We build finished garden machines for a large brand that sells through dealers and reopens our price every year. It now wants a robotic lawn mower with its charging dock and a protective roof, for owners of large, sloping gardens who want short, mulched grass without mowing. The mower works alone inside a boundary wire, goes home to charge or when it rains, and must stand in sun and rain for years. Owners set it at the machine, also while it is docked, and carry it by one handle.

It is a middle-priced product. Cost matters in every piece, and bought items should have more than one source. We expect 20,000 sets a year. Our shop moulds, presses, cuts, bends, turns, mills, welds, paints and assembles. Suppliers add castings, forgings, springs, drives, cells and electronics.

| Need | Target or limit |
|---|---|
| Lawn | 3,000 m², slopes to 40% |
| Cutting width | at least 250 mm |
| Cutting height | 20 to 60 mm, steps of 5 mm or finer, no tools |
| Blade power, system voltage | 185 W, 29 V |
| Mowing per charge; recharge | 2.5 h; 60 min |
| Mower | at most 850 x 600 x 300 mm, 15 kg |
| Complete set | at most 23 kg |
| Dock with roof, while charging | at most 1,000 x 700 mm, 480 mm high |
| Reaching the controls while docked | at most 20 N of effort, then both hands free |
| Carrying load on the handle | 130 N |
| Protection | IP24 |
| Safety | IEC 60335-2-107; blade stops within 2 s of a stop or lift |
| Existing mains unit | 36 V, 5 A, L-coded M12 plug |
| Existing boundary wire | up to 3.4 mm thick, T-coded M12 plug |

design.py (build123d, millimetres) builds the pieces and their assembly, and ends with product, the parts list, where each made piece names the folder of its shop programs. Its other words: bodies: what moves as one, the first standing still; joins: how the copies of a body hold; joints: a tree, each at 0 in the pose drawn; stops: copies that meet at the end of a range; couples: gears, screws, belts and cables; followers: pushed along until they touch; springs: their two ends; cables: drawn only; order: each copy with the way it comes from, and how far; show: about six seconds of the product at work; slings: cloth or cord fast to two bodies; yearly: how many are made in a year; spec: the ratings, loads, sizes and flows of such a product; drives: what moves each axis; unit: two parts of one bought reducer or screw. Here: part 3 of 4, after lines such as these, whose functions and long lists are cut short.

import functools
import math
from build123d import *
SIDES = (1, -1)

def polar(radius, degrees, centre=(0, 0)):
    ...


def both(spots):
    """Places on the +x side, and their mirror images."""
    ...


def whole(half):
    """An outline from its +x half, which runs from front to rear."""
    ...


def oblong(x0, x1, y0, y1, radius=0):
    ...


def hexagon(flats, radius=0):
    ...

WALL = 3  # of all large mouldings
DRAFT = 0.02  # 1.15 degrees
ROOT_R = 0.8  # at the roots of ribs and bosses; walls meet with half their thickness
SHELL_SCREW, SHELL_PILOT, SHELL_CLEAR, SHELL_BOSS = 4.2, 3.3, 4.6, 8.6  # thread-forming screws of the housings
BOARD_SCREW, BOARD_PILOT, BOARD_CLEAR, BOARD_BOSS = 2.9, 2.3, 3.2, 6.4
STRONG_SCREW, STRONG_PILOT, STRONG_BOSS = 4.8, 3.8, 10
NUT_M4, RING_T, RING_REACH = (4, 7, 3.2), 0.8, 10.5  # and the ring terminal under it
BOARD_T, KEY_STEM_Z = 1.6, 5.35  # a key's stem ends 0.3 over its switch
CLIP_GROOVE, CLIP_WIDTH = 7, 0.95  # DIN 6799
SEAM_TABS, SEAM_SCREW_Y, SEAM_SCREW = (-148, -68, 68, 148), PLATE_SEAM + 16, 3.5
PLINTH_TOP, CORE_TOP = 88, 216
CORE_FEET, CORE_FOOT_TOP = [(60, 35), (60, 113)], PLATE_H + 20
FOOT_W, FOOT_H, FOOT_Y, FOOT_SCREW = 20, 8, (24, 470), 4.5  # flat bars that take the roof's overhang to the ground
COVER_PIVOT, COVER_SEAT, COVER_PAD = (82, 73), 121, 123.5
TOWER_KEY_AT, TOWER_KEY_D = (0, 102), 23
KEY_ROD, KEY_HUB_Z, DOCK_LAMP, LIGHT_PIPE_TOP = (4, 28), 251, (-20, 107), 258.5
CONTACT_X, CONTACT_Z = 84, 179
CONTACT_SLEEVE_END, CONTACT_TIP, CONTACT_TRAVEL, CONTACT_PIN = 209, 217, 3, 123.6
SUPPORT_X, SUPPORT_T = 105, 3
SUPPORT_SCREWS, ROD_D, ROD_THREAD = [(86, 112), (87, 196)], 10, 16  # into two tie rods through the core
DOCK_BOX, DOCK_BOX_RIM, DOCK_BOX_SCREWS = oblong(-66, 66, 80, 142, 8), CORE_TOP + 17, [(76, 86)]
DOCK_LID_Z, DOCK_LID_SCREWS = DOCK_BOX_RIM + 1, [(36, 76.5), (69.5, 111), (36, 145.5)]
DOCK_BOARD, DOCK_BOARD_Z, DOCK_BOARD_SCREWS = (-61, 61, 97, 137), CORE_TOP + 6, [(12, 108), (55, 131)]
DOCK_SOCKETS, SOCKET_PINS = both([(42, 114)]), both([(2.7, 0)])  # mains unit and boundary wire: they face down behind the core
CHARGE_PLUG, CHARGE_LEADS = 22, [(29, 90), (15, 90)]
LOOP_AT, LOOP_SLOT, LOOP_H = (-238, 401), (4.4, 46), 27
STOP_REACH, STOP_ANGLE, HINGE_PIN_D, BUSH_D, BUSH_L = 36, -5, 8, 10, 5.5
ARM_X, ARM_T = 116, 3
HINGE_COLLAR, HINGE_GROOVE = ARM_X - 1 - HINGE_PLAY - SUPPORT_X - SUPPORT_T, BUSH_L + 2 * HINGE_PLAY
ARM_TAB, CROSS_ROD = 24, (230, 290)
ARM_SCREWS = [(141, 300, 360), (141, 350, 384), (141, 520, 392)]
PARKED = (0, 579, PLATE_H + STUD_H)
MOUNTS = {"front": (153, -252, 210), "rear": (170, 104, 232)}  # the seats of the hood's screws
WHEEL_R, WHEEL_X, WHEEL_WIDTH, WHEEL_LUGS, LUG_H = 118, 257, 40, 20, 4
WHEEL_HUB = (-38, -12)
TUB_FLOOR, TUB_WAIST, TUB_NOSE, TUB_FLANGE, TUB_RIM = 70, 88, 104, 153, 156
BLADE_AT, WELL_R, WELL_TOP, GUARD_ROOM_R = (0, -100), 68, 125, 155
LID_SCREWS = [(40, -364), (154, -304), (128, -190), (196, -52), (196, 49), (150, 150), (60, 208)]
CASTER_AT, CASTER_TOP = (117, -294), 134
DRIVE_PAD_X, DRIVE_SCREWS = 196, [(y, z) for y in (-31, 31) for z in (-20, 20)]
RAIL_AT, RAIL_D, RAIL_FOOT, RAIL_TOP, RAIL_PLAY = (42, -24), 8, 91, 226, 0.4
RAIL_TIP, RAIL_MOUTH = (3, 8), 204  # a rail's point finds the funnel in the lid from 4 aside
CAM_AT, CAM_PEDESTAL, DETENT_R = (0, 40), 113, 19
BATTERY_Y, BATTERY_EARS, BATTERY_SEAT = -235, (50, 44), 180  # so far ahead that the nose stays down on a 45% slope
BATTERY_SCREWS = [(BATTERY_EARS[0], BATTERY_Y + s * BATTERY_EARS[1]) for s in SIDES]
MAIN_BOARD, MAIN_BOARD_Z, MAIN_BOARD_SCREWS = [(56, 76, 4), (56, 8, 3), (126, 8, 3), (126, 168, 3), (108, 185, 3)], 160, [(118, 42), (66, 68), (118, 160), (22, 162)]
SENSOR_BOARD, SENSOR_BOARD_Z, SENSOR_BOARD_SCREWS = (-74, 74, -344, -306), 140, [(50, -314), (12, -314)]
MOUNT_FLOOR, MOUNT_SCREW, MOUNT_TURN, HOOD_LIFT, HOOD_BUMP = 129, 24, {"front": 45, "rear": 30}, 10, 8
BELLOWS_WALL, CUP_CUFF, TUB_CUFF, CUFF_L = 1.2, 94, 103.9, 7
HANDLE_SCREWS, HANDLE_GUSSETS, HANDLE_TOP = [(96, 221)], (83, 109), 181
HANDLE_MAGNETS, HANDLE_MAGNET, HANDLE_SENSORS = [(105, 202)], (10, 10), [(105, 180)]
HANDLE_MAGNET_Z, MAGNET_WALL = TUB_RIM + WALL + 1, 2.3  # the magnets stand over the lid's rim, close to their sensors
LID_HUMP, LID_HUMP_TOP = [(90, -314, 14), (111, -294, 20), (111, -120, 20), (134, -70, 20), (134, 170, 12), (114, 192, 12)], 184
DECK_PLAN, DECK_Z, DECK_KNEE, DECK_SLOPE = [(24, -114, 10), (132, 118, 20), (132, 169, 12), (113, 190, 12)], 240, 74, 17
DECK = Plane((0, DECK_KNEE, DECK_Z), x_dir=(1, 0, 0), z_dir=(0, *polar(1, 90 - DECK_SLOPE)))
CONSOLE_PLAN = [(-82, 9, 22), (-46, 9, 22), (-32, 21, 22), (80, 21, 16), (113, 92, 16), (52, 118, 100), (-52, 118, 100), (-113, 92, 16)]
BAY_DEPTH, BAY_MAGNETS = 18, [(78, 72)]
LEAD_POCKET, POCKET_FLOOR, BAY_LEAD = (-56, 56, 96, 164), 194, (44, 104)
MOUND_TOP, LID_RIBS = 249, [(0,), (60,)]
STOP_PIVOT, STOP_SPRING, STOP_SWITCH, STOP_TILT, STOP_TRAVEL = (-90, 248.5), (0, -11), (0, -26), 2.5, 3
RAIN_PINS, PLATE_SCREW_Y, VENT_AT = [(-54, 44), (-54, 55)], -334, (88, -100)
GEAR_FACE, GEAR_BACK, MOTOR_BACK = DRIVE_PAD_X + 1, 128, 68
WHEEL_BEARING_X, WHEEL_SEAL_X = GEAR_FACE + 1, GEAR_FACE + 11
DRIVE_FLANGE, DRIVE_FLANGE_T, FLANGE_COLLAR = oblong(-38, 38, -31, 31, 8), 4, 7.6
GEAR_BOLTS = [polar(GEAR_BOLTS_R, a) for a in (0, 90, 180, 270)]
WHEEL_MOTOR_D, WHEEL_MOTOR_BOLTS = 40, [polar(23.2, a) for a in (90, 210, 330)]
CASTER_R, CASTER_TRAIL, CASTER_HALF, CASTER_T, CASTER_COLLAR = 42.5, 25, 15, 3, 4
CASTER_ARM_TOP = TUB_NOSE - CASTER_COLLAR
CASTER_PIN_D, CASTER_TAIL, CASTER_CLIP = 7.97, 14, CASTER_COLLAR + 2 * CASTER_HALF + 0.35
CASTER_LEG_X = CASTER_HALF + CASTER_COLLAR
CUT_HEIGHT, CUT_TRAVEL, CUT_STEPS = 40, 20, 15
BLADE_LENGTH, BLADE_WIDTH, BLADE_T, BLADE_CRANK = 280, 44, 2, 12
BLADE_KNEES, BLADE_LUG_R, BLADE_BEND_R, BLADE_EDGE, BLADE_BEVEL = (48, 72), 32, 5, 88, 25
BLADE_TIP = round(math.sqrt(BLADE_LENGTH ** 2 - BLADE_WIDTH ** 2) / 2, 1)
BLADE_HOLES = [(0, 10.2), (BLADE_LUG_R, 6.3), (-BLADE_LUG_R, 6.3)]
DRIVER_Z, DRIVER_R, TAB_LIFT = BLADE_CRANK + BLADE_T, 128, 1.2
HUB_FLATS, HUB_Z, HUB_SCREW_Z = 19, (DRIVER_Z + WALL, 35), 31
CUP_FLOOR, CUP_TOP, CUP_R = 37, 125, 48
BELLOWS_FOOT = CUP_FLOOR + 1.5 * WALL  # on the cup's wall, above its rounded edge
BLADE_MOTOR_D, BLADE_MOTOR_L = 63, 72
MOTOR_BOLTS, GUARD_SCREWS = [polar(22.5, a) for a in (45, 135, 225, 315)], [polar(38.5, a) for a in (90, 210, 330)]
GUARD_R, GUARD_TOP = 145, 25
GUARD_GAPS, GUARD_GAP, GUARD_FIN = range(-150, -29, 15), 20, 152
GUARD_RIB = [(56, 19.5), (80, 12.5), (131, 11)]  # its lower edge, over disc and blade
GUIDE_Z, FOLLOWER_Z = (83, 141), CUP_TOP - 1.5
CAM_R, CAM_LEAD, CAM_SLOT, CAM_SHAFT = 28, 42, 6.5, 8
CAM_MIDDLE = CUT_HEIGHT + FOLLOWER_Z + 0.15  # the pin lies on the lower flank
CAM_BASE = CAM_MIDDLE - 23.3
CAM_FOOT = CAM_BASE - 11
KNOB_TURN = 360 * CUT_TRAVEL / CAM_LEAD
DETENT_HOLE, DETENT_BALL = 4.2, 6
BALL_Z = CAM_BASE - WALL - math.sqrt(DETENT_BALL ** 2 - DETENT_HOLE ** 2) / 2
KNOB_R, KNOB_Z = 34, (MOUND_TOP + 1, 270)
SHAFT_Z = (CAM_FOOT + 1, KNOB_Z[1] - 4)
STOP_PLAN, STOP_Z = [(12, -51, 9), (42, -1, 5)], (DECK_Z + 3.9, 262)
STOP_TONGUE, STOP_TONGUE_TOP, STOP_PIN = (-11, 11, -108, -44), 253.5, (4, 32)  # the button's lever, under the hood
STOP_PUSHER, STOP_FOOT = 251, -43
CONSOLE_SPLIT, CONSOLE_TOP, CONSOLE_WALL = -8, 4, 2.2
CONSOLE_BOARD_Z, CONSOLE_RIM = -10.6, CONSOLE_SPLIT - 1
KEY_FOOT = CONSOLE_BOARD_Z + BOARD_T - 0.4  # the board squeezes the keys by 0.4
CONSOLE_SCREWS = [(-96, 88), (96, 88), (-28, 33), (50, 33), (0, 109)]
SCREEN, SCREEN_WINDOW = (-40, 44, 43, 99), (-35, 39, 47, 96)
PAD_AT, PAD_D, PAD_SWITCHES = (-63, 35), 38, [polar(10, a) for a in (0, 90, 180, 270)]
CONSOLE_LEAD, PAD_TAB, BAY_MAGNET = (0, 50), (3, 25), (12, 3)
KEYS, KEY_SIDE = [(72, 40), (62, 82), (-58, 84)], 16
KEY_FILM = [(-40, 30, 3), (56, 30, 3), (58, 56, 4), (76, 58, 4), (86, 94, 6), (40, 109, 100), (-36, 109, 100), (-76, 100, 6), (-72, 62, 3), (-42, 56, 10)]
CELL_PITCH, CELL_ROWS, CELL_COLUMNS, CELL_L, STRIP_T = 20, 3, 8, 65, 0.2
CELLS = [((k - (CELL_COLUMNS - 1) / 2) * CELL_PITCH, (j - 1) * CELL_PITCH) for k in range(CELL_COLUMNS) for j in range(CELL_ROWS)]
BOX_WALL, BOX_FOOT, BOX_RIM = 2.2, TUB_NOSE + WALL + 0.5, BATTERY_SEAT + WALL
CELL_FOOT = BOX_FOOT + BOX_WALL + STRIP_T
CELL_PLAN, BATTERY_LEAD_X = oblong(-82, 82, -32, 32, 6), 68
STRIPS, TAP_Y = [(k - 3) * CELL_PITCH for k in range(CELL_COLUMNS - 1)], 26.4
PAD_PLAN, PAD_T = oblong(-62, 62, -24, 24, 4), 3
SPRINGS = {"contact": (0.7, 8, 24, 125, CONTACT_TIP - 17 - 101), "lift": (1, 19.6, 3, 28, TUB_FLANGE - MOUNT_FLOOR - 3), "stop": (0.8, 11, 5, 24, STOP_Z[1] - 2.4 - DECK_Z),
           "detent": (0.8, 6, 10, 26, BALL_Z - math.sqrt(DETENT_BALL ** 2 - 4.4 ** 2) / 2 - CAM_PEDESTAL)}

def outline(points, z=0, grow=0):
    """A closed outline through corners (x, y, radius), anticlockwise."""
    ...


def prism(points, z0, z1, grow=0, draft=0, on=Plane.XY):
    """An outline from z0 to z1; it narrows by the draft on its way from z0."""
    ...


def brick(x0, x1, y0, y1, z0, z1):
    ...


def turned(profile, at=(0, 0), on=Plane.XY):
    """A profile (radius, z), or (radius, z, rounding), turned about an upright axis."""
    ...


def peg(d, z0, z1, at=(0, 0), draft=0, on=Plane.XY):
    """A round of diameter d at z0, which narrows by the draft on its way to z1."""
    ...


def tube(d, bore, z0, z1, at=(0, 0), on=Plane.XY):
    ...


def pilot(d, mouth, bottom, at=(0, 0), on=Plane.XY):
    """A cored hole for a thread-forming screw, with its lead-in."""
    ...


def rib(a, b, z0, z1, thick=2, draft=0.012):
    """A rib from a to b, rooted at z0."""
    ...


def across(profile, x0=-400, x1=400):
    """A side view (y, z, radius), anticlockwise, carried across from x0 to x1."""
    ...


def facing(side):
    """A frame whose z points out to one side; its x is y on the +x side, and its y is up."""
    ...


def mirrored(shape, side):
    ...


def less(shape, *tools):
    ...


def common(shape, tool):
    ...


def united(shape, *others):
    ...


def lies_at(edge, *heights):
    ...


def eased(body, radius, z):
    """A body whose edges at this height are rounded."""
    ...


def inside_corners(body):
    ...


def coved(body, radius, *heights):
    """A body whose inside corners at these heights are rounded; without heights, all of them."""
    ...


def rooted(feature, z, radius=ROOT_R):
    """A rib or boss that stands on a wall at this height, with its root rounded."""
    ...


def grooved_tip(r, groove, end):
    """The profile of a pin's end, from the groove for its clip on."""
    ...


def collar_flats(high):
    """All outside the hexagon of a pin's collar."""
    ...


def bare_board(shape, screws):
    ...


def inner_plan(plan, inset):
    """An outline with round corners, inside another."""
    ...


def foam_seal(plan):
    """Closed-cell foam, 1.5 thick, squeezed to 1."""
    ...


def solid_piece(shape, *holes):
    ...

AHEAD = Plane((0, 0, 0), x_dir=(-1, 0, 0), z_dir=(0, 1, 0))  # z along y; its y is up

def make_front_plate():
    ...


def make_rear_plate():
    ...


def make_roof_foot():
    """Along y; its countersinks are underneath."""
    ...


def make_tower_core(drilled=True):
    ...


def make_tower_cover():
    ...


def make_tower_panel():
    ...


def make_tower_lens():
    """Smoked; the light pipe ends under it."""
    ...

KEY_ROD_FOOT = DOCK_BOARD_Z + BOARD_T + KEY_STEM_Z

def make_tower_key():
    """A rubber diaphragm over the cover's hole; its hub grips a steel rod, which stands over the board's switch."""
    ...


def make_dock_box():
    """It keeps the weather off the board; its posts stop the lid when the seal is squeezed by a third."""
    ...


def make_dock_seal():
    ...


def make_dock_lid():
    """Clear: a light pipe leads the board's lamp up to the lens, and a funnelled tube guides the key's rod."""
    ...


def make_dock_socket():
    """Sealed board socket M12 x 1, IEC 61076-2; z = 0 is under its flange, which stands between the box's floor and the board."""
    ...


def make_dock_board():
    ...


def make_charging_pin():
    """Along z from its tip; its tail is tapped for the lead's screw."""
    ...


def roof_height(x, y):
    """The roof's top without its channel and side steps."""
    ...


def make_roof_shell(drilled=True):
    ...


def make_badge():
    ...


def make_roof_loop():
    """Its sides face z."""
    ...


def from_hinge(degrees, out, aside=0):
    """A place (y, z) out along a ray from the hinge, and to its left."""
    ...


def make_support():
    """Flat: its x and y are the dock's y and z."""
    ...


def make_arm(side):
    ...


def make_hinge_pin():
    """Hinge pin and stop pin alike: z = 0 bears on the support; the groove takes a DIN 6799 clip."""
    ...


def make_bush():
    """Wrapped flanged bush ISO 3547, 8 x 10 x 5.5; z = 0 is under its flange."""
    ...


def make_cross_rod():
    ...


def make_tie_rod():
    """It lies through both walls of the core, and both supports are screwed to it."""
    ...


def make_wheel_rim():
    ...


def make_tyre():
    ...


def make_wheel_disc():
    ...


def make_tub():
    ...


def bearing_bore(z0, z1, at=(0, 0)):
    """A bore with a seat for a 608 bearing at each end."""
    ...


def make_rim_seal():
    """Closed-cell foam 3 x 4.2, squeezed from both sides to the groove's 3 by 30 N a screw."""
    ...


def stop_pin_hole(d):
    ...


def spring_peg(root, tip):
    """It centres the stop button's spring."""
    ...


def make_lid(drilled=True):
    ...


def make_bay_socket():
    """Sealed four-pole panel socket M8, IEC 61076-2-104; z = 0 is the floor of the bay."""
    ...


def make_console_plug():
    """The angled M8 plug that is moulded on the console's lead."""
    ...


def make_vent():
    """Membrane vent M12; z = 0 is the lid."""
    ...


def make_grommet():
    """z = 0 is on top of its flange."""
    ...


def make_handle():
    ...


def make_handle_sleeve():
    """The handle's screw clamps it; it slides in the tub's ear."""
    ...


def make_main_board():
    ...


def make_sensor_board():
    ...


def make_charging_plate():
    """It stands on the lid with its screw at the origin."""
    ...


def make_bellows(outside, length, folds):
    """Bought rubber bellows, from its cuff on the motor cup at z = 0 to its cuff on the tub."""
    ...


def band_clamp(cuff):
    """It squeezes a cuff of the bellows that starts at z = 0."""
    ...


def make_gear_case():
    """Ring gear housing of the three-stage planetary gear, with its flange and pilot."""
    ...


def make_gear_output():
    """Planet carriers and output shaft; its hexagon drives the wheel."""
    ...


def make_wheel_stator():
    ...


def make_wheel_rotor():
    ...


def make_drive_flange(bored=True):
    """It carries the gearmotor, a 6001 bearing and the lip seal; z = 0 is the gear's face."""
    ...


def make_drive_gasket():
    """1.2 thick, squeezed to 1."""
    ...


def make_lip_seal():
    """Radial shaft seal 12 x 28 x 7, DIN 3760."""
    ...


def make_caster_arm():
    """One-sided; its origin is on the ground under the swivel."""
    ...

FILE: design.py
def make_caster_pin():
    """Swivel stem and wheel axle alike: z = 0 bears on the arm, two 608 bearings follow its collar, then a DIN 6799 clip."""
    clip, r = CASTER_CLIP, CASTER_PIN_D / 2
    return solid_piece(turned([(0, -CASTER_TAIL), (3.3, -CASTER_TAIL), (4, 0.7 - CASTER_TAIL), (4, 0), (6, 0), (6, CASTER_COLLAR), (r, CASTER_COLLAR), *grooved_tip(r, clip, clip + 3)]), collar_flats(CASTER_COLLAR))


def make_bearing_spacer():
    """Tube 12 x 1.5 between the inner rings of two 608 bearings."""
    return solid_piece(tube(12, 9, 0, 2 * CASTER_HALF - 14))


def make_caster_wheel():
    half = [(13.7, 1.4, WALL / 2), (CASTER_R - 3.5, 1.4, WALL / 2), (CASTER_R - 3.3, 16), (CASTER_R - 1.6, 16), (CASTER_R - 0.15, 9), (CASTER_R, 0)]
    with BuildPart() as wheel:
        add(turned([(0, CASTER_HALF), (13.5, CASTER_HALF), *half, *((r, -z, *rounding) for r, z, *rounding in half[-2::-1]), (13.5, -CASTER_HALF), (0, -CASTER_HALF)]))
        add([rib(polar(12.5, a), polar(CASTER_R - 2.5, a), s, s * 10) for a in range(0, 360, 60) for s in SIDES])
        add(bearing_bore(-CASTER_HALF, CASTER_HALF), mode=Mode.SUBTRACT)
    return wheel.part


# ---------------------------------------------------------------- mowing unit

def make_blade():
    """Cranked, and bevelled on all four edges: the motor reverses after each stop."""
    near, far = BLADE_KNEES
    tip, r, t = BLADE_TIP, BLADE_BEND_R, BLADE_T
    shift = t * math.tan(math.atan2(BLADE_CRANK, far - near) / 2)
    half = [(near, BLADE_CRANK, r), (far, 0, r + t), (tip, 0), (tip, t), (far + shift, t, r), (near + shift, BLADE_CRANK + t, r + t)]
    run = (t + 1) / math.tan(math.radians(BLADE_BEVEL))
    with BuildPart() as blade:
        add(prism(whole(half), -BLADE_WIDTH / 2, BLADE_WIDTH / 2, on=Plane.XZ))
        add([peg(d, 5, 20, (x, 0)) for x, d in BLADE_HOLES], mode=Mode.SUBTRACT)
        bevel = across([(BLADE_WIDTH / 2, 0.3), (BLADE_WIDTH / 2 + 1, 0.3), (BLADE_WIDTH / 2 + 1, t + 1.3), (BLADE_WIDTH / 2 - run, t + 1.3)], BLADE_EDGE, tip + 1)
        add([mirrored(b, s) for b in (bevel, bevel.mirror(Plane.XZ)) for s in SIDES], mode=Mode.SUBTRACT)
    return blade.part


def sector(r0, r1, a0, a1, z0, z1):
    return Solid.revolve(Face(Wire.make_polygon([(r0, 0, z0), (r1, 0, z0), (r1, 0, z1), (r0, 0, z1)])), a1 - a0, Axis.Z).rotate(Axis.Z, a0)


def driver_body(drop=0):
    """All under the driver disc's top."""
    top = DRIVER_Z + WALL - drop
    return turned([(0, -20), (DRIVER_R + drop, -20), (DRIVER_R + drop, top - 9.4), (80, top - 9.4), (52, top), (0, top)])


def make_driver_disc():
    """A hexagon socket takes the hub, two lugs drive the blade, and the cones of two spring tabs ride over the hand nut's lobes and lock it."""
    with BuildPart() as disc:
        add(driver_body())
        add(driver_body(WALL), mode=Mode.SUBTRACT)
        add([rooted(peg(28, DRIVER_Z + 1, DRIVER_Z + 13, (0, 0), DRAFT), DRIVER_Z + WALL, WALL / 2)] + [peg(6, DRIVER_Z + 1, BLADE_CRANK - 1, (s * BLADE_LUG_R, 0), DRAFT) for s in SIDES])
        add([sector(*cut, DRIVER_Z - 1, DRIVER_Z + 4).rotate(Axis.Z, a) for a in (0, 180) for cut in ((23, 25.5, 40, 104), (32.5, 35.5, 40, 104), (24, 34, 100, 104))], mode=Mode.SUBTRACT)
        add([turned([(0, DRIVER_Z + 1), (2.2, DRIVER_Z + 1), (2.2, BLADE_CRANK + 0.3), (0.7, BLADE_CRANK - TAB_LIFT), (0, BLADE_CRANK - TAB_LIFT)], (0, s * 27.8)) for s in SIDES])
        add([prism(hexagon(HUB_FLATS + 0.1), HUB_Z[0], 30, 0, -0.01), peg(10.2, 10, 20)], mode=Mode.SUBTRACT)
    return disc.part


def make_blade_hub():
    low, top = HUB_Z
    with BuildPart() as hub:
        add(prism(hexagon(HUB_FLATS), low, top))
        add(turned([(0, 0), (4.1, 0), (5, 0.9), (5, low - 3), (4, low - 3), (4, low), (0, low)]))
        add(turned([(0, top - 17.5), (4.9, top - 14.55), (4.9, top - 14), (5, top - 14), (5, top - 0.4), (5.4, top), (0, top)]), mode=Mode.SUBTRACT)
        add(peg(5, 0, 12, (0, HUB_SCREW_Z), 0, AHEAD), mode=Mode.SUBTRACT)
    return hub.part


def make_hand_nut():
    """A lobed grip round an M10 nut; the disc's tabs rest between its lobes."""
    lobes = [(*polar(32 if k % 2 == 0 else 23.6, 90 + 22.5 * (k + 1)), 3.5) for k in range(16)]
    with BuildPart() as nut:
        add(prism(lobes, BLADE_CRANK, 0.5, 0, DRAFT))
        add(eased(less(prism(lobes, BLADE_CRANK - WALL, 0, -2.4, -DRAFT), peg(24.4, BLADE_CRANK, -1, (0, 0), DRAFT)), 1, BLADE_CRANK - WALL), mode=Mode.SUBTRACT)
        add([prism(hexagon(15.9), BLADE_CRANK - WALL, -1), peg(10.4, 5, 15)], mode=Mode.SUBTRACT)
    return nut.part


def make_blade_stator():
    face, r = CUP_FLOOR + WALL, BLADE_MOTOR_D / 2
    with BuildPart() as motor:
        add(turned([(5.05, face - 2), (12.45, face - 2), (12.45, face), (r, face), (r, face + BLADE_MOTOR_L - 2), (r - 2, face + BLADE_MOTOR_L), (0, face + BLADE_MOTOR_L), (0, face + BLADE_MOTOR_L - 5), (5.05, face + BLADE_MOTOR_L - 5),
                    (5.05, face + BLADE_MOTOR_L - 15), (16.5, face + BLADE_MOTOR_L - 15), (16.5, face + 12), (5.05, face + 12)]))
        add([peg(5, face - 1, face + 9, at) for at in MOTOR_BOLTS], mode=Mode.SUBTRACT)
    return motor.part


def make_blade_rotor():
    face, top = CUP_FLOOR + WALL, CUP_FLOOR + WALL + BLADE_MOTOR_L
    return solid_piece(turned([(0, HUB_Z[1] - 13), (4.5, HUB_Z[1] - 13), (4.99, HUB_Z[1] - 12.5), (4.99, face + 12.1), (16, face + 12.1), (16, top - 15.1), (5, top - 15.1), (5, top - 6), (0, top - 6)]), brick(-5, 5, 4.5, 6, HUB_SCREW_Z - 3, HUB_Z[1]))  # the flat stops short of the end: the set screw can't slip off


def cup_body(inset=0):
    return eased(peg(2 * (CUP_R - inset), CUP_TOP + inset, CUP_FLOOR + inset, (0, 0), 0.012), 1.5 * WALL - inset, CUP_FLOOR + inset)

def make_motor_cup():
    """Its arm carries two guide tubes and the pin that runs in the height screw."""
    rails = both([(RAIL_AT[0], RAIL_AT[1] - BLADE_AT[1])])
    nose = CAM_AT[1] - BLADE_AT[1] - CAM_R - 3
    arm, under, seat = whole([(47, 4), (53, 86, 8), (14, nose, 3)]), CUP_TOP - WALL, CUP_FLOOR + WALL
    with BuildPart() as cup:
        add([cup_body(), prism(arm, under, CUP_TOP), common(coved(united(cup_body(), peg(2 * CUP_R + 4, under, under + 1)), WALL / 2, under), prism(arm, under - WALL, under + 1, -0.4))])
        add([rooted(rib(a, b, CUP_TOP - 1, CUP_TOP + 9, 2.4), CUP_TOP) for s in SIDES for a, b in (((s * 6, 46), (s * 6, nose - 21)), (polar(46, 90 - s * 38), (s * 39, 70)))])
        add([turned([(0, GUIDE_Z[0]), (7.2, GUIDE_Z[0]), (7.7, under, WALL / 2), (9.4, under), (9.4, CUP_TOP), (7.7, CUP_TOP, WALL / 2), (7.4, GUIDE_Z[1]), (0, GUIDE_Z[1])], at) for at in rails])
        add(peg(12, nose - 22, nose, (0, FOLLOWER_Z), 0, AHEAD))
        add(cup_body(WALL), mode=Mode.SUBTRACT)
        add([peg(SHELL_BOSS, CUP_FLOOR + 1, CUP_FLOOR + 15, at, 0.012) for at in GUARD_SCREWS])
        add(turned([(13.8, CUP_FLOOR + 1), (17.8, CUP_FLOOR + 1), (17.8, CUP_FLOOR), (17.3, CUP_FLOOR, 0.4), (17.1, 25), (15.2, 25), (15, CUP_FLOOR, 1), (13.8, CUP_FLOOR)]))  # the collar makes a labyrinth with the disc
        add([peg(25, CUP_FLOOR - 1, CUP_FLOOR + 4)] + [peg(5.4, CUP_FLOOR - 1, CUP_FLOOR + 4, at) for at in MOTOR_BOLTS] + [pilot(SHELL_PILOT, CUP_FLOOR, CUP_FLOOR + 13, at) for at in GUARD_SCREWS], mode=Mode.SUBTRACT)
        add([turned([(0, GUIDE_Z[0] - 1), (5.06, GUIDE_Z[0] - 1), (5.06, GUIDE_Z[0] + 5.5), (4.7, GUIDE_Z[0] + 5.5), (4.3, FOLLOWER_Z), (4.5, GUIDE_Z[1] - 5.5), (5.06, GUIDE_Z[1] - 5.5), (5.06, GUIDE_Z[1] + 1), (0, GUIDE_Z[1] + 1)], at) for at in rails], mode=Mode.SUBTRACT)
        add(eased(tube(59.4, 53.8, seat - 1.5, seat + 1), 0.4, seat - 1.5), mode=Mode.SUBTRACT)  # for the motor's O-ring
        add(peg(5.94, nose - 19, nose + 1, (0, FOLLOWER_Z), 0, AHEAD), mode=Mode.SUBTRACT)
    return cup.part


def make_guide_rail():
    r, length = RAIL_D / 2, RAIL_TOP - RAIL_FOOT
    return solid_piece(turned([(0, 0), (r - 0.6, 0), (r, 0.6), (r, length - RAIL_TIP[1]), (RAIL_TIP[0] / 2, length), (0, length)]))


def guard_body(inset=0):
    return turned([(0, -3 - inset), (GUARD_R + WALL - inset, -3 - inset), (GUARD_R + WALL - 0.6 - inset, GUARD_TOP - 4 - inset * 0.4), (GUARD_R - 1.6 - inset * 0.4, GUARD_TOP - inset), (52.1 - inset, GUARD_TOP - inset), (51.9 - inset, CUP_FLOOR - inset), (0, CUP_FLOOR - inset)])


def guard_gaps(grow=0):
    """The grass comes in between the teeth of the wall's front."""
    return [prism(oblong(130, 160, -GUARD_GAP / 2, GUARD_GAP / 2), -5, GUARD_TOP - 8 + grow, grow, 0.15).rotate(Axis.Z, a) for a in GUARD_GAPS]


def make_blade_guard():
    """Each tooth has a fin in front and a rib behind, so that a stone can't press it into the blade."""
    teeth = [a + GUARD_GAPS.step / 2 for a in GUARD_GAPS[:-1]]
    fin = common(rib((GUARD_R + 1, 0), (GUARD_FIN + 1, 0), -3, GUARD_TOP, 2.8), prism([(GUARD_R + 1, -3), (GUARD_FIN, -3), (GUARD_FIN - 0.4, 8), (GUARD_R + 1, GUARD_TOP - 5)], -3, 3, on=Plane.XZ))
    edge = [*GUARD_RIB, (GUARD_R + 1.5, GUARD_RIB[-1][1]), (GUARD_R + 1, GUARD_TOP - 4.5), (GUARD_R - 3, GUARD_TOP - 1), (GUARD_RIB[0][0] - 1, GUARD_TOP - 1)]
    brace = common(rib((50, 0), (GUARD_FIN, 0), GUARD_TOP, 0, 2.4), prism(edge, -3, 3, on=Plane.XZ))
    with BuildPart() as guard:
        add(guard_body())
        add(guard_body(2.5), mode=Mode.SUBTRACT)
        add(guard_gaps() + [peg(58, 30, 40)] + [peg(SHELL_CLEAR, 30, 40, at) for at in GUARD_SCREWS], mode=Mode.SUBTRACT)
        add([web.rotate(Axis.Z, a) for web in (fin, brace) for a in teeth])
    return guard.part


def hexagon_socket(end, mouth):
    """Its flats grip the height shaft on its last 5, and open toward its mouth; its corners are relieved by rounds."""
    flats = Solid.make_loft([outline(hexagon(CAM_SHAFT - 0.06), z, grow) for z, grow in ((mouth, 0.009 * (end - 5 - mouth)), (end - 5, 0), (end, 0))], ruled=True)
    return united(flats, *(peg(1.6, end, mouth, (x, y), -0.009) for x, y, _ in hexagon(CAM_SHAFT - 1)))


def make_height_cam():
    """Half of the height screw: one turn of its flank. z = 0 is the slot's middle, and the pin stands at -y."""
    base, foot = CAM_BASE - CAM_MIDDLE, CAM_FOOT - CAM_MIDDLE

    def section(turn, lean):
        top = CAM_LEAD * turn / 360 - CAM_SLOT / 2
        return Wire.make_polygon([(*polar(a, turn, polar(r, turn - 90)), z) for r, a, z in ((CAM_R - 6, lean, base - 2), (CAM_R + 1, lean, base - 2), (CAM_R + 1, 0, top), (CAM_R - 6, 0, top))])
    high = CAM_LEAD / 2
    thin, under = 0.012 * (high - base), base - WALL
    with BuildPart() as cam:
        add(turned([(0, foot), (7.4, foot), (7.5, under, ROOT_R), (CAM_R, under), (CAM_R - thin, high), (CAM_R - 3.7 + thin, high), (CAM_R - 3.7, base, ROOT_R), (7.5, base, ROOT_R), (7.2, 0), (0, 0)]))
        add(less(tube(2 * CAM_R + 1.6, 2 * CAM_R - 11.6, base, high + 1), Solid.make_loft([section(-176 + 355 * k / 24, 0.8 * k / 24) for k in range(25)])), mode=Mode.SUBTRACT)
        add([peg(DETENT_HOLE, base - 4, base + 1, polar(DETENT_R, 90 + KNOB_TURN * (2 * k / (CUT_STEPS - 1) - 1))) for k in range(CUT_STEPS)], mode=Mode.SUBTRACT)
        add(hexagon_socket(0.1, foot - 1), mode=Mode.SUBTRACT)
    return cam.part


def make_height_shaft():
    return solid_piece(prism(hexagon(CAM_SHAFT), *SHAFT_Z))


def knob_body(inset=0):
    low, top = KNOB_Z
    return turned([(0, low - inset), (KNOB_R - inset, low - inset), (KNOB_R - 0.6 - inset, top - 3.5 - inset * 0.4, inset * 0.8), (KNOB_R - 3.5 - inset * 0.4, top - 0.6 - inset, inset * 0.8), (0, top - 0.6 - inset)])


def make_height_knob():
    """One tick for each of the 15 cutting heights, a long one for each whole number."""
    low, top = KNOB_Z
    with BuildPart() as knob:
        add(knob_body())
        add(knob_body(2.4), mode=Mode.SUBTRACT)
        add([peg(14.4, top - 2, MOUND_TOP - 12, (0, 0), 0.009), peg(26, top - 1, top, (0, 0), 0.5)])
        fillet([edge for edge in inside_corners(knob.part) if lies_at(edge, top - 3)], 1.2)
        ticks = [(90 + KNOB_TURN * (2 * k / (CUT_STEPS - 1) - 1), 25 if k % 2 else 19) for k in range(CUT_STEPS)]
        add([rib(polar(start, a), polar(29.5, a), top, top - 1.1, 1.4, 0.1) for a, start in ticks], mode=Mode.SUBTRACT)
        add([peg(5, low - 1, top, polar(KNOB_R + 1.6, a), -0.02) for a in range(0, 360, 24)], mode=Mode.SUBTRACT)
        add(hexagon_socket(SHAFT_Z[1], MOUND_TOP - 13), mode=Mode.SUBTRACT)
    return knob.part


# ---------------------------------------------------------------- controls and battery

def stop_body(inset=0):
    low, top = STOP_Z
    head = Solid.make_loft([outline(whole(STOP_PLAN), z, -inset - back) for z, back in ((low - inset, 0), (top - 3 - inset * 0.4, 0.6), (top - inset, 3.2 - inset * 0.6))], ruled=True)
    tongue = eased(prism(oblong(*STOP_TONGUE, 3.5), low - inset, STOP_TONGUE_TOP - inset, -inset, DRAFT), ROOT_R + 2.4 - inset, STOP_TONGUE_TOP - inset)
    return united(eased(head, 1.2, top - inset), tongue) if inset else coved(united(head, tongue), 1.2)


def make_stop_button(drilled=True):
    """A lever, so that a press anywhere on its head works the switch. Its tail rests on the deck; pressed, its rear edge and its middle foot do."""
    (low, top), tail = STOP_Z, STOP_TONGUE[2]
    foot = DECK_Z + (STOP_FOOT + 1 - STOP_PIVOT[0]) * math.sin(math.radians(STOP_TILT))
    with BuildPart() as button:
        add(stop_body())
        add(stop_body(2.4), mode=Mode.SUBTRACT)
        add([prism(oblong(-7, 7, tail + 0.2, tail + 2.2), low + 0.5, DECK_Z, 0, DRAFT), rib((-9, STOP_FOOT), (9, STOP_FOOT), top - 1, foot, 2.4)])
        add([rooted(turned([(2, top - 1), (4, top - 1), (3.8, STOP_PUSHER), (2.2, STOP_PUSHER)], STOP_SWITCH), top - 2.4), spring_peg(top - 1, top - 6.4)])
        if drilled:
            add(stop_pin_hole(STOP_PIN[0] + 0.2), mode=Mode.SUBTRACT)
    return button.part


def make_stop_pin():
    """Its grooves raise it to 4.06 at both ends, where it sits in the lid's lugs."""
    r, half = STOP_PIN[0] / 2, STOP_PIN[1] / 2
    end = [(r, STOP_TONGUE[1]), (r + 0.03, STOP_TONGUE[1] + 0.4), (r + 0.03, half - 0.5), (r - 0.4, half), (0, half)]
    return solid_piece(turned([*((x, -z) for x, z in end[::-1]), *end]))


def make_stop_switch():
    """Sealed M12 push switch; z = 0 is the deck."""
    return solid_piece(turned([(0, -22), (5.4, -22), (5.4, -12), (6, -12), (6, 0), (8, 0), (8, 3), (4.05, 3), (4.05, -9), (0, -9)]))


def make_stop_plunger():
    return solid_piece(peg(8, -5, STOP_PUSHER - DECK_Z))


def console_body(side, inset=0):
    """The upper (1) or lower (-1) half."""
    rim, end = (CONSOLE_SPLIT, CONSOLE_TOP) if side > 0 else (CONSOLE_RIM, -BAY_DEPTH)
    return Solid.make_loft([outline(CONSOLE_PLAN, z, -inset - back) for z, back in ((rim - side * inset, 0), (end - side * (3 + inset * 0.4), 0.3), (end - side * inset, 3 - inset * 0.6))], ruled=True)


def key_plan(at):
    return oblong(at[0] - KEY_SIDE / 2, at[0] + KEY_SIDE / 2, at[1] - KEY_SIDE / 2, at[1] + KEY_SIDE / 2, 5)


def make_console_top():
    seat = CONSOLE_BOARD_Z + BOARD_T
    with BuildPart() as top:
        add(console_body(1))
        add(console_body(1, CONSOLE_WALL), mode=Mode.SUBTRACT)
        add([peg(BOARD_BOSS - 0.4, CONSOLE_TOP - 1, seat, at, 0.012) for at in CONSOLE_SCREWS])
        add([rib(*((PAD_AT[0] + s * (PAD_TAB[0] + 0.8), PAD_AT[1] + PAD_TAB[1] - back) for back in (3.6, 0)), CONSOLE_TOP - 1, seat + 3, 1.4) for s in SIDES])  # they clock the direction pad
        add([pilot(BOARD_PILOT, seat, CONSOLE_TOP - CONSOLE_WALL, at) for at in CONSOLE_SCREWS], mode=Mode.SUBTRACT)
        add([prism(oblong(*SCREEN_WINDOW, 1), 0, 6), peg(PAD_D + 0.6, 0, 6, PAD_AT)] + [prism(key_plan(at), 0, 6, 0.3) for at in KEYS], mode=Mode.SUBTRACT)
    return top.part


def make_console_base():
    floor = -BAY_DEPTH
    with BuildPart() as base:
        add(console_body(-1))
        add(console_body(-1, CONSOLE_WALL), mode=Mode.SUBTRACT)
        add([peg(10.4, floor + 1, CONSOLE_BOARD_Z, at, DRAFT) for at in CONSOLE_SCREWS] + [peg(14, floor + 1, floor + WALL, CONSOLE_LEAD, DRAFT)])
        add([peg(6.4, floor - 1, CONSOLE_BOARD_Z - 2.4, at, DRAFT) for at in CONSOLE_SCREWS] + [peg(BOARD_CLEAR, floor, 0, at) for at in CONSOLE_SCREWS] + [peg(9, floor - 1, floor + 4, CONSOLE_LEAD)], mode=Mode.SUBTRACT)
    return base.part


CONSOLE_BOARD = inner_plan(CONSOLE_PLAN, 3.4)


def make_console_seal():
    return foam_seal(CONSOLE_PLAN)


def make_console_board():
    return bare_board(CONSOLE_BOARD, CONSOLE_SCREWS)


def make_display():
    """Graphic LCD module; it stands on the board by its frame."""
    low = CONSOLE_BOARD_Z + BOARD_T
    return solid_piece(united(prism(oblong(*SCREEN, 1), low, CONSOLE_TOP - CONSOLE_WALL), prism(oblong(*SCREEN_WINDOW, 1), 0, CONSOLE_TOP, -0.2)), prism(oblong(*SCREEN, 3), low - 1, low + 5, -2))


def make_key_film():
    return solid_piece(prism(KEY_FILM, 0, 0.5), prism(oblong(*SCREEN_WINDOW, 1), -1, 1), *(prism(key_plan(at), -1, 1, 0.5) for at in KEYS[1:]))


def key_body(plan, inset=0):
    """A rubber key: its skirt stands on the board round the switch, and its brim seals against the console's top."""
    low, brim = KEY_FOOT, CONSOLE_TOP - CONSOLE_WALL
    if inset:
        return prism(plan, low - 1, CONSOLE_TOP + 1.5 - inset, 0.4 - inset, DRAFT)
    return united(prism(plan, low, brim, 1.6, DRAFT), prism(plan, brim - 1, CONSOLE_TOP + 1.5, 0, DRAFT))


def rubber_key(plan, switches, *tabs):
    with BuildPart() as key:
        add([key_body(plan), *tabs])
        add(less(key_body(plan, 2), *(peg(3.6, CONSOLE_BOARD_Z + BOARD_T + KEY_STEM_Z, CONSOLE_TOP + 1, at, -DRAFT) for at in switches)), mode=Mode.SUBTRACT)
    return key.part


def make_key():
    return rubber_key(key_plan((0, 0)), [(0, 0)])


def make_direction_pad():
    tab = prism(oblong(-PAD_TAB[0], PAD_TAB[0], PAD_D / 2, PAD_TAB[1]), KEY_FOOT, CONSOLE_TOP - CONSOLE_WALL - 1, 0, 0.01)
    return rubber_key(oblong(-PAD_D / 2, PAD_D / 2, -PAD_D / 2, PAD_D / 2, PAD_D / 2 - 0.2), PAD_SWITCHES, tab)


def box_body(inset=0):
    return eased(prism(CELL_PLAN, BOX_FOOT + inset, BOX_RIM + inset, BOX_WALL + 0.1 - inset, -0.011), 1.5 * BOX_WALL + 0.1 - inset, BOX_FOOT + inset)


def box_flange(z0, z1):
    x, y = BATTERY_EARS
    return less(prism(whole([(x + 9, -y - 7, 6), (88, -36, 4), (88, 36, 4), (x + 9, y + 7, 6)]), z0, z1), *(peg(SHELL_CLEAR + 0.4, z0 - 1, z1 + 1, at) for at in both([(x, y), (x, -y)])))


def battery_gate(grow=0):
    """The notch by which the pack's lead leaves."""
    return prism(oblong(BATTERY_LEAD_X - 4, BATTERY_LEAD_X + 4, 28, 55), BOX_RIM - 7 - grow, BOX_RIM + 2, grow, -0.05)


def make_battery_box():
    with BuildPart() as box:
        add(coved(united(box_body(), box_flange(BATTERY_SEAT, BOX_RIM)), WALL / 2, BATTERY_SEAT))
        add(box_body(BOX_WALL), mode=Mode.SUBTRACT)
        add(battery_gate(), mode=Mode.SUBTRACT)
    return box.part


def make_battery_lid():
    return solid_piece(box_flange(BOX_RIM, BOX_RIM + BOX_WALL))


def make_cell_spacer():
    return solid_piece(prism(CELL_PLAN, 0, WALL), *(peg(18.7, -1, 4, at) for at in CELLS), *(peg(2.4, -1, 4, (x, TAP_Y)) for x in STRIPS[::2]))


def strip_plan(columns):
    return oblong(-5 - (columns - 1) * CELL_PITCH / 2, 5 + (columns - 1) * CELL_PITCH / 2, -CELL_PITCH - 7.5, CELL_PITCH + 7.5, 2)


def strip_windows(columns):
    return [oblong(-5, 5, y - 5, y + 5, 2) for y in (-CELL_PITCH / 2, CELL_PITCH / 2)] if columns > 1 else []


def make_strip(columns):
    return solid_piece(prism(strip_plan(columns), 0, STRIP_T), *(prism(window, -1, 1) for window in strip_windows(columns)))


def make_cell_pad():
    return solid_piece(prism(PAD_PLAN, 0, PAD_T))


def make_protection_board():
    return solid_piece(prism(oblong(-76, 76, -29, 29, 2), 0, BOX_RIM - CELL_FOOT - CELL_L - STRIP_T - PAD_T + 0.8))


# ---------------------------------------------------------------- standard parts

def make_spring(which):
    wire, outside, _, _, length = SPRINGS[which]
    return solid_piece(tube(outside, outside - 2 * wire, 0, length))


@functools.cache
def tapping(d, length):
    """Pan-head thread-forming screw with a cross recess."""
    head, high = 1.9 * d, 0.83 * d
    body = turned([(0, -length), (0.1 * d, -length), (d / 2, 0.8 * d - length), (d / 2, 0), (head / 2, 0), (head / 2, 0.58 * high), (0.33 * head, high), (0, high)])
    return solid_piece(body, *(brick(-a * d, a * d, -b * d, b * d, high * 0.45, high + 1) for a, b in ((0.45, 0.1), (0.1, 0.45))))


@functools.cache
def countersunk(d, length):
    return solid_piece(turned([(0, -length), (0.15, -length), (d / 2, 1.2 * d - length), (d / 2, -d / 2), (d, 0), (0, 0)]))


@functools.cache
def machine_screw(d, length, head, high, crown):
    body = turned([(0, -length), (0.39 * d, -length), (d / 2, 0.12 * d - length), (d / 2, 0), (head / 2, 0), (head / 2, high * (0.9 if crown > 0.8 * head else 0.3)), (crown / 2, high), (0, high)])
    return solid_piece(body, prism(hexagon(0.6 * d), high * 0.45, high + 1))


@functools.cache
def nut(d, flats, high, insert=0):
    with BuildPart() as part:
        add(prism(hexagon(flats), 0, high))
        if insert:
            add(peg(flats - 0.7, high, insert, (0, 0), 0.35))
        add(peg(d, -1, 12), mode=Mode.SUBTRACT)
    return part.part


@functools.cache
def round_part(d, bore, length):
    """Washers, bearing rings, dowels and magnets."""
    return solid_piece(tube(d, bore, 0, length) if bore else peg(d, 0, length))


@functools.cache
def e_clip():
    """DIN 6799 for a groove of 7."""
    return solid_piece(tube(14, CLIP_GROOVE, 0, CLIP_WIDTH - 0.05), prism([(0, -2.8), (8, -3.3), (8, 3.3), (0, 2.8)], -1, 2))


def make_ring_terminal():
    """Crimp terminal DIN 46234 for M4; its barrel points to +y."""
    return solid_piece(united(peg(8, 0, RING_T), brick(-1.8, 1.8, 0, 6.5, 0, RING_T), brick(-1.8, 1.8, 6, RING_REACH, 0, 3.2)), peg(4.3, -1, 2))


def make_cell():
    return solid_piece(turned([(0, 0), (8.8, 0), (9.2, 0.5), (9.2, 63.3), (8.8, 63.8), (3.3, 63.8), (3.3, CELL_L), (0, CELL_L)]))


def make_ball():
    return solid_piece(Solid.make_sphere(DETENT_BALL / 2))


def o_ring(bore, cord):
    return solid_piece(Solid.make_torus((bore + cord) / 2, cord / 2))


# ---------------------------------------------------------------- assembly

def at(x, y, z, turn=0):
    return Location((x, y, z), (0, 0, turn))


def under(x, y, z):
    """Upside down: a screw that goes in from below."""
    return Location((x, y, z), (180, 0, 0))


def outward(side, x, y, z):
    return Location((side * x, y, z)) * Location(facing(side))


MOWER = Location(PARKED)
UNIT = MOWER * at(*BLADE_AT, CUT_HEIGHT)
CONSOLE = MOWER * Location(DECK)
PACK = MOWER * at(0, BATTERY_Y, 0)
AXLES = [MOWER * outward(s, 0, 0, WHEEL_R) for s in SIDES]
SWIVELS = [MOWER * at(x, y, 0) for x, y in both([CASTER_AT])]
CASTER_AXLES = [swivel * Location((CASTER_LEG_X, CASTER_TRAIL, CASTER_R)) * Location(facing(-1)) for swivel in SWIVELS]
CASTER_PINS = [swivel * at(0, 0, CASTER_ARM_TOP) for swivel in SWIVELS] + CASTER_AXLES
CASTER_BEARINGS = [pin * at(0, 0, z) for pin in CASTER_PINS for z in (CASTER_COLLAR, CASTER_COLLAR + 2 * CASTER_HALF - 7)]
HOOD_MOUNTS = [MOWER * at(s * x, y, TUB_FLANGE, s * MOUNT_TURN[which]) for which, (x, y, _) in MOUNTS.items() for s in SIDES]
HINGE_PINS = [outward(s, SUPPORT_X + SUPPORT_T, *from_hinge(STOP_ANGLE, out)) for out in (0, STOP_REACH) for s in SIDES]
PIN_COLLAR = ARM_X - SUPPORT_X - SUPPORT_T
CONTACTS = [Location((s * CONTACT_X, 0, CONTACT_Z)) * Location(AHEAD) for s in SIDES]
CONTACT_TAILS = [Location((s * CONTACT_X, CONTACT_TIP - CONTACT_PIN, CONTACT_Z)) * Location(Plane((0, 0, 0), x_dir=(-1, 0, 0), z_dir=(0, -1, 0))) for s in SIDES]
HANDLE_GUIDES = [MOWER * at(x, y, MOUNT_FLOOR) for x, y in both(HANDLE_SCREWS)]
RAILS = both([RAIL_AT])
CELL_TOP = CELL_FOOT + CELL_L
LID_TOP = TUB_RIM + WALL
POST_SEAT = LID_TOP - 2 * NUT_M4[2]
POSTS = [MOWER * under(s * CONTACT_X, PLATE_SCREW_Y, POST_SEAT) for s in SIDES]
RAIN_SEATS = [MOWER * under(x, y, DECK_Z - WALL) for x, y in RAIN_PINS]

if __name__ == "__main__":
    def times(places, piece):
        return [place * piece for place in places]

    shell_screw, short_screw, board_screw, strong_screw = tapping(SHELL_SCREW, 16), tapping(SHELL_SCREW, 13), tapping(BOARD_SCREW, 9.5), tapping(STRONG_SCREW, 16)
    pan_m4, lock_nut_m4, button_m6, sealing_washer = machine_screw(4, 12, 8, 3.1, 4.9), nut(*NUT_M4, 5), machine_screw(6, 16, 10.5, 3.3, 4.4), round_part(7.2, 4.1, 1)
    assembly = Compound(children=[
        make_front_plate(),  # Front plate-1
        make_rear_plate(),  # Rear plate-1
        *times([under(x, SEAM_SCREW_Y, 0.1) for x in SEAM_TABS], countersunk(SEAM_SCREW, 10)),  # Seam screw
        *times([at(x, 0, 0) for x, _ in both(CORE_FEET[:1])], make_roof_foot()),  # Roof foot
        make_tower_core(),  # Tower core-1
        *times([under(x, y, 0.2) for x, y in both(CORE_FEET)], countersunk(FOOT_SCREW, 25)),  # Core screw
        *times([c * at(0, 0, CONTACT_TIP) for c in CONTACTS], make_charging_pin()),  # Charging pin
        *times([c * at(0, 0, 101) for c in CONTACTS], make_spring("contact")),  # Contact spring
        *times(CONTACT_TAILS, round_part(12, 4.3, 1)),  # Contact washer
        *times([c * at(0, 0, 1) for c in CONTACT_TAILS] + [p * at(0, 0, 1 + NUT_M4[2], 180) for p in POSTS] + [r * at(0, 0, 1, 90) for r in RAIN_SEATS], make_ring_terminal()),  # Ring terminal
        *times([c * at(0, 0, 1 + RING_T) for c in CONTACT_TAILS], machine_screw(4, 8, 8, 3.1, 4.9)),  # Contact screw
        make_dock_box(),  # Dock box-1
        *times([at(x, y, CORE_TOP + WALL) for x, y in both(DOCK_BOX_SCREWS)], short_screw),  # Dock box screw
        at(0, 0, DOCK_BOARD_Z) * make_dock_board(),  # Dock board-1
        *times([at(x, y, DOCK_BOARD_Z + BOARD_T) for x, y in both(DOCK_BOARD_SCREWS)], board_screw),  # Dock board screw
        at(*DOCK_SOCKETS[0], CORE_TOP + WALL) * make_dock_socket(),  # Supply plug-1
        at(*DOCK_SOCKETS[1], CORE_TOP + WALL) * make_dock_socket(),  # Wire connector-1
        *times([under(x, y, CORE_TOP) for x, y in DOCK_SOCKETS], nut(12, 15, 3)),  # Socket nut
        at(0, 0, DOCK_BOX_RIM) * make_dock_seal(),  # Dock seal-1
        make_dock_lid(),  # Dock lid-1
        *times([at(x, y, DOCK_LID_Z + WALL) for x, y in both(DOCK_LID_SCREWS)], board_screw),  # Dock lid screw
        make_tower_cover(),  # Tower cover-1
        make_tower_panel(),  # Tower panel-1
        make_tower_lens(),  # Tower lens-1
        make_tower_key(),  # Tower key-1
        at(*TOWER_KEY_AT, KEY_ROD_FOOT) * round_part(KEY_ROD[0], 0, KEY_ROD[1]),  # Key rod-1
        *times([outward(s, COVER_PAD, *COVER_PIVOT) for s in SIDES], tapping(6.3, 19)),  # Cover screw
        *times([Location((x, 0, 0)) * Location(Plane.YZ) for x in (SUPPORT_X, -SUPPORT_X - SUPPORT_T)], make_support()),  # Support
        *times([outward(1, 0, y, z) for y, z in SUPPORT_SCREWS], make_tie_rod()),  # Tie rod
        *times([outward(s, SUPPORT_X + SUPPORT_T, y, z) for s in SIDES for y, z in SUPPORT_SCREWS], button_m6),  # Support screw
        *times(HINGE_PINS, make_hinge_pin()),  # Hinge pin
        *times([p * under(0, 0, -SUPPORT_T) for p in HINGE_PINS], nut(6, 10, 5.2, 7)),  # Hinge nut
        *times([p * at(0, 0, PIN_COLLAR) for p in HINGE_PINS[:2]], make_bush()),  # Hinge bush
        *times([p * at(0, 0, HINGE_COLLAR + HINGE_GROOVE + 0.02) for p in HINGE_PINS[:2]], e_clip()),  # Hinge clip
        make_arm(1),  # Left arm-1
        make_arm(-1),  # Right arm-1
        outward(1, 0, *CROSS_ROD) * make_cross_rod(),  # Cross rod-1
        *times([outward(s, ARM_X + ARM_T, *CROSS_ROD) for s in SIDES], button_m6),  # Rod screw
        make_roof_shell(),  # Roof shell-1
        *times([under(x, y, z - ARM_T) for x, y, z in both(ARM_SCREWS)], strong_screw),  # Roof screw
        make_badge(),  # Badge-1
        Location((*LOOP_AT, round(roof_height(*LOOP_AT)))) * Location(Plane.YZ) * make_roof_loop(),  # Roof loop-1
        MOWER * make_tub(),  # Tub-1
        MOWER * make_rim_seal(),  # Rim seal-1
        MOWER * make_lid(),  # Lid-1
        *times([MOWER * at(x, y, LID_TOP) for x, y in both(LID_SCREWS)], shell_screw),  # Lid screw
        MOWER * make_handle(),  # Handle-1
        *times([MOWER * at(x, y, HANDLE_MAGNET_Z) for x, y in both(HANDLE_MAGNETS)], round_part(HANDLE_MAGNET[0], 0, HANDLE_MAGNET[1])),  # Handle magnet
        *times(HANDLE_GUIDES, make_handle_sleeve()),  # Handle sleeve
        *times([g * under(0, 0, 0) for g in HANDLE_GUIDES], round_part(20, 5.3, 1.5)),  # Handle washer
        *times([g * under(0, 0, -1.5) for g in HANDLE_GUIDES], tapping(STRONG_SCREW, 45)),  # Handle screw
        *times(AXLES, make_gear_case()),  # Gear case
        *times(AXLES, make_gear_output()),  # Gear output
        *times(AXLES, make_wheel_stator()),  # Wheel motor stator
        *times(AXLES, make_wheel_rotor()),  # Wheel motor rotor
        *times([a * at(0, 0, GEAR_BACK + 2) for a in AXLES], round_part(8.4, 5, 10)),  # Sun pinion
        *times([a * under(*spot, GEAR_BACK - 3) for a in AXLES for spot in WHEEL_MOTOR_BOLTS], machine_screw(3, 8, 5.5, 3, 4.9)),  # Wheel motor screw
        *times([a * at(0, 0, GEAR_FACE) for a in AXLES], make_drive_flange()),  # Drive flange
        *times([a * at(0, 0, DRIVE_PAD_X - 0.1) for a in AXLES], make_drive_gasket()),  # Drive gasket
        *times([a * at(0, 0, WHEEL_BEARING_X) for a in AXLES], round_part(28, 17.5, 8)),  # Wheel bearing outer
        *times([a * at(0, 0, WHEEL_BEARING_X) for a in AXLES], round_part(17.1, 12, 8)),  # Wheel bearing inner
        *times([a * at(0, 0, WHEEL_SEAL_X) for a in AXLES], make_lip_seal()),  # Lip seal
        *times([a * at(*spot, GEAR_FACE + DRIVE_FLANGE_T) for a in AXLES for spot in GEAR_BOLTS], sealing_washer),  # Gear washer
        *times([a * at(*spot, GEAR_FACE + DRIVE_FLANGE_T + 1) for a in AXLES for spot in GEAR_BOLTS], machine_screw(4, 10, 7, 4, 6.3)),  # Gear screw
        *times([a * at(*spot, GEAR_FACE + DRIVE_FLANGE_T) for a in AXLES for spot in DRIVE_SCREWS], shell_screw),  # Flange screw
        *times([a * at(0, 0, WHEEL_X) for a in AXLES], make_wheel_rim()),  # Wheel rim
        *times([a * at(0, 0, WHEEL_X) for a in AXLES], make_tyre()),  # Tyre
        *times([a * at(0, 0, WHEEL_X + WHEEL_HUB[1]) for a in AXLES], round_part(12, 6.4, 1.6)),  # Wheel washer
        *times([a * at(0, 0, WHEEL_X + WHEEL_HUB[1] + 1.6) for a in AXLES], button_m6),  # Wheel screw
        *times([a * at(0, 0, WHEEL_X) for a in AXLES], make_wheel_disc()),  # Wheel disc
        *times(SWIVELS, make_caster_arm()),  # Caster arm
        *times(CASTER_PINS, make_caster_pin()),  # Caster pin
        *times([p * under(0, 0, -CASTER_T) for p in CASTER_PINS], nut(8, 13, 6.8, 9.2)),  # Caster nut
        *times(CASTER_BEARINGS, round_part(22, 12.9, 7)),  # Caster bearing outer
        *times(CASTER_BEARINGS, round_part(12.5, 8, 7)),  # Caster bearing inner

        *times([p * at(0, 0, CASTER_COLLAR + 7) for p in CASTER_PINS], make_bearing_spacer()),  # Bearing spacer
        *times([p * at(0, 0, CASTER_CLIP + 0.01) for p in CASTER_PINS], e_clip()),  # Caster clip
        *times([a * at(0, 0, CASTER_LEG_X) for a in CASTER_AXLES], make_caster_wheel()),  # Caster wheel
        UNIT * make_motor_cup(),  # Motor cup-1
        UNIT * at(0, 0, CUP_FLOOR + WALL - 0.75) * o_ring(54, 2),  # Motor seal-1
        UNIT * make_blade_stator(),  # Blade motor stator-1
        UNIT * make_blade_rotor(),  # Blade motor rotor-1
        *times([UNIT * under(*spot, CUP_FLOOR) for spot in MOTOR_BOLTS], machine_screw(5, 10, 9.5, 2.75, 3.8)),  # Motor screw
        UNIT * make_blade_hub(),  # Blade hub-1
        UNIT * Location((0, HUB_FLATS / 2, HUB_SCREW_Z)) * Location(AHEAD) * solid_piece(peg(5, -5, 0), prism(hexagon(2.5), -2, 1)),  # Set screw-1
        UNIT * make_driver_disc(),  # Driver disc-1
        UNIT * make_blade(),  # Blade-1
        UNIT * make_hand_nut(),  # Hand nut-1
        UNIT * under(0, 0, BLADE_CRANK - WALL) * nut(10, 16, 8.4),  # Blade nut-1
        UNIT * make_blade_guard(),  # Blade guard-1
        *times([UNIT * under(*spot, CUP_FLOOR - 2.5) for spot in GUARD_SCREWS], short_screw),  # Guard screw
        UNIT * at(0, 0, BELLOWS_FOOT) * make_bellows(128, WELL_TOP - CUT_HEIGHT - BELLOWS_FOOT, 3),  # Cup bellows-1
        UNIT * at(0, 0, BELLOWS_FOOT) * band_clamp(CUP_CUFF),  # Bellows clamp-1
        MOWER * at(*BLADE_AT, WELL_TOP - CUFF_L) * band_clamp(TUB_CUFF),  # Upper bellows clamp-1
        *times([MOWER * at(x, y, RAIL_FOOT) for x, y in RAILS], make_guide_rail()),  # Guide rail
        *times([MOWER * way(x, y, CUT_HEIGHT + z) for way, z in zip((at, under), GUIDE_Z) for x, y in RAILS], make_bush()),  # Guide bush
        MOWER * Location((0, CAM_AT[1] - CAM_R - 22, CUT_HEIGHT + FOLLOWER_Z)) * Location(AHEAD) * round_part(6, 0, 28),  # Follower pin-1
        *times([MOWER * Location((*CAM_AT, CAM_MIDDLE), (0, flip, 0)) for flip in (0, 180)], make_height_cam()),  # Height screw half
        MOWER * at(*CAM_AT, 0) * make_height_shaft(),  # Height shaft-1
        MOWER * at(*CAM_AT, 0) * make_height_knob(),  # Height knob-1
        MOWER * at(*CAM_AT, MOUND_TOP - 1.4) * o_ring(14, 2),  # Knob seal-1
        MOWER * at(*polar(DETENT_R, 90, CAM_AT), CAM_PEDESTAL) * make_spring("detent"),  # Detent spring-1
        MOWER * at(*polar(DETENT_R, 90, CAM_AT), BALL_Z) * make_ball(),  # Detent ball-1
        PACK * make_battery_box(),  # Battery box-1
        PACK * make_battery_lid(),  # Battery lid-1
        *times([PACK * (under(x, y, CELL_TOP) if k // CELL_ROWS % 2 else at(x, y, CELL_FOOT)) for k, (x, y) in enumerate(CELLS)], make_cell()),  # Cell
        *times([PACK * at(0, 0, z) for z in (CELL_FOOT + 5, CELL_TOP - 8)], make_cell_spacer()),  # Cell spacer
        *times([PACK * at(x, 0, CELL_TOP if k % 2 else CELL_FOOT - STRIP_T) for k, x in enumerate(STRIPS)], make_strip(2)),  # Cell strip
        *times([PACK * at(s * CELLS[0][0], 0, CELL_TOP) for s in SIDES], make_strip(1)),  # End strip
        PACK * at(0, 0, CELL_TOP + STRIP_T) * make_cell_pad(),  # Cell pad-1
        PACK * at(0, 0, CELL_TOP + STRIP_T + PAD_T - 0.8) * make_protection_board(),  # Protection board-1
        *times([MOWER * at(x, y, BOX_RIM + BOX_WALL) for x, y in both(BATTERY_SCREWS)], shell_screw),  # Battery screw
        MOWER * at(0, 0, MAIN_BOARD_Z) * make_main_board(),  # Main board-1
        *times([MOWER * at(x, y, MAIN_BOARD_Z + BOARD_T) for x, y in both(MAIN_BOARD_SCREWS)], board_screw),  # Main board screw
        MOWER * at(0, 0, SENSOR_BOARD_Z) * make_sensor_board(),  # Sensor board-1
        *times([MOWER * at(x, y, SENSOR_BOARD_Z + BOARD_T) for x, y in both(SENSOR_BOARD_SCREWS)], board_screw),  # Sensor board screw
        *times([MOWER * at(s * CONTACT_X, PLATE_SCREW_Y, LID_TOP) for s in SIDES], make_charging_plate()),  # Charging plate
        *times([MOWER * at(s * CONTACT_X, PLATE_SCREW_Y, LID_TOP + 1) for s in SIDES], machine_screw(4, 20, 8, 3.1, 4.9)),  # Terminal screw
        *times([p * at(0, 0, z) for z in (-2 * NUT_M4[2], 1) for p in POSTS], nut(*NUT_M4)),  # Post nut
        *times([MOWER * at(x, y, DECK_Z) for x, y in RAIN_PINS], pan_m4),  # Rain electrode
        *times(POSTS + RAIN_SEATS, sealing_washer),  # Terminal washer
        *times([p * at(0, 0, 1 + NUT_M4[2] + RING_T) for p in POSTS] + [r * at(0, 0, 1 + RING_T) for r in RAIN_SEATS], lock_nut_m4),  # Terminal nut
        MOWER * at(*VENT_AT, LID_HUMP_TOP) * make_vent(),  # Vent-1
        MOWER * under(*VENT_AT, LID_HUMP_TOP - WALL) * nut(12, 18, 6),  # Vent nut-1
        MOWER * make_stop_button(),  # Stop button-1
        MOWER * outward(1, 0, *STOP_PIVOT) * make_stop_pin(),  # Stop pin-1
        MOWER * at(*STOP_SPRING, DECK_Z) * make_spring("stop"),  # Stop spring-1
        MOWER * at(*STOP_SWITCH, DECK_Z) * make_stop_switch(),  # Stop switch-1
        MOWER * at(*STOP_SWITCH, DECK_Z) * make_stop_plunger(),  # Stop plunger-1
        MOWER * under(*STOP_SWITCH, DECK_Z - WALL) * nut(12, 15, 3),  # Switch nut-1
        *times([CONSOLE * at(*CONSOLE_LEAD, -BAY_DEPTH), *(under(x, y, CORE_TOP + WALL) for x, y in CHARGE_LEADS)], make_grommet()),  # Grommet
        MOWER * at(*BAY_LEAD, POCKET_FLOOR) * make_bay_socket(),  # Bay socket-1
        MOWER * under(*BAY_LEAD, POCKET_FLOOR - WALL) * nut(8, 11, 2.5),  # Bay nut-1
        MOWER * at(*BAY_LEAD, POCKET_FLOOR) * make_console_plug(),  # Console plug-1
        *times([CONSOLE * way(x, y, -BAY_DEPTH + wall) for way, wall in ((under, -WALL), (at, CONSOLE_WALL)) for x, y in both(BAY_MAGNETS)], round_part(BAY_MAGNET[0], 0, BAY_MAGNET[1])),  # Console magnet
        CONSOLE * make_console_base(),  # Console base-1
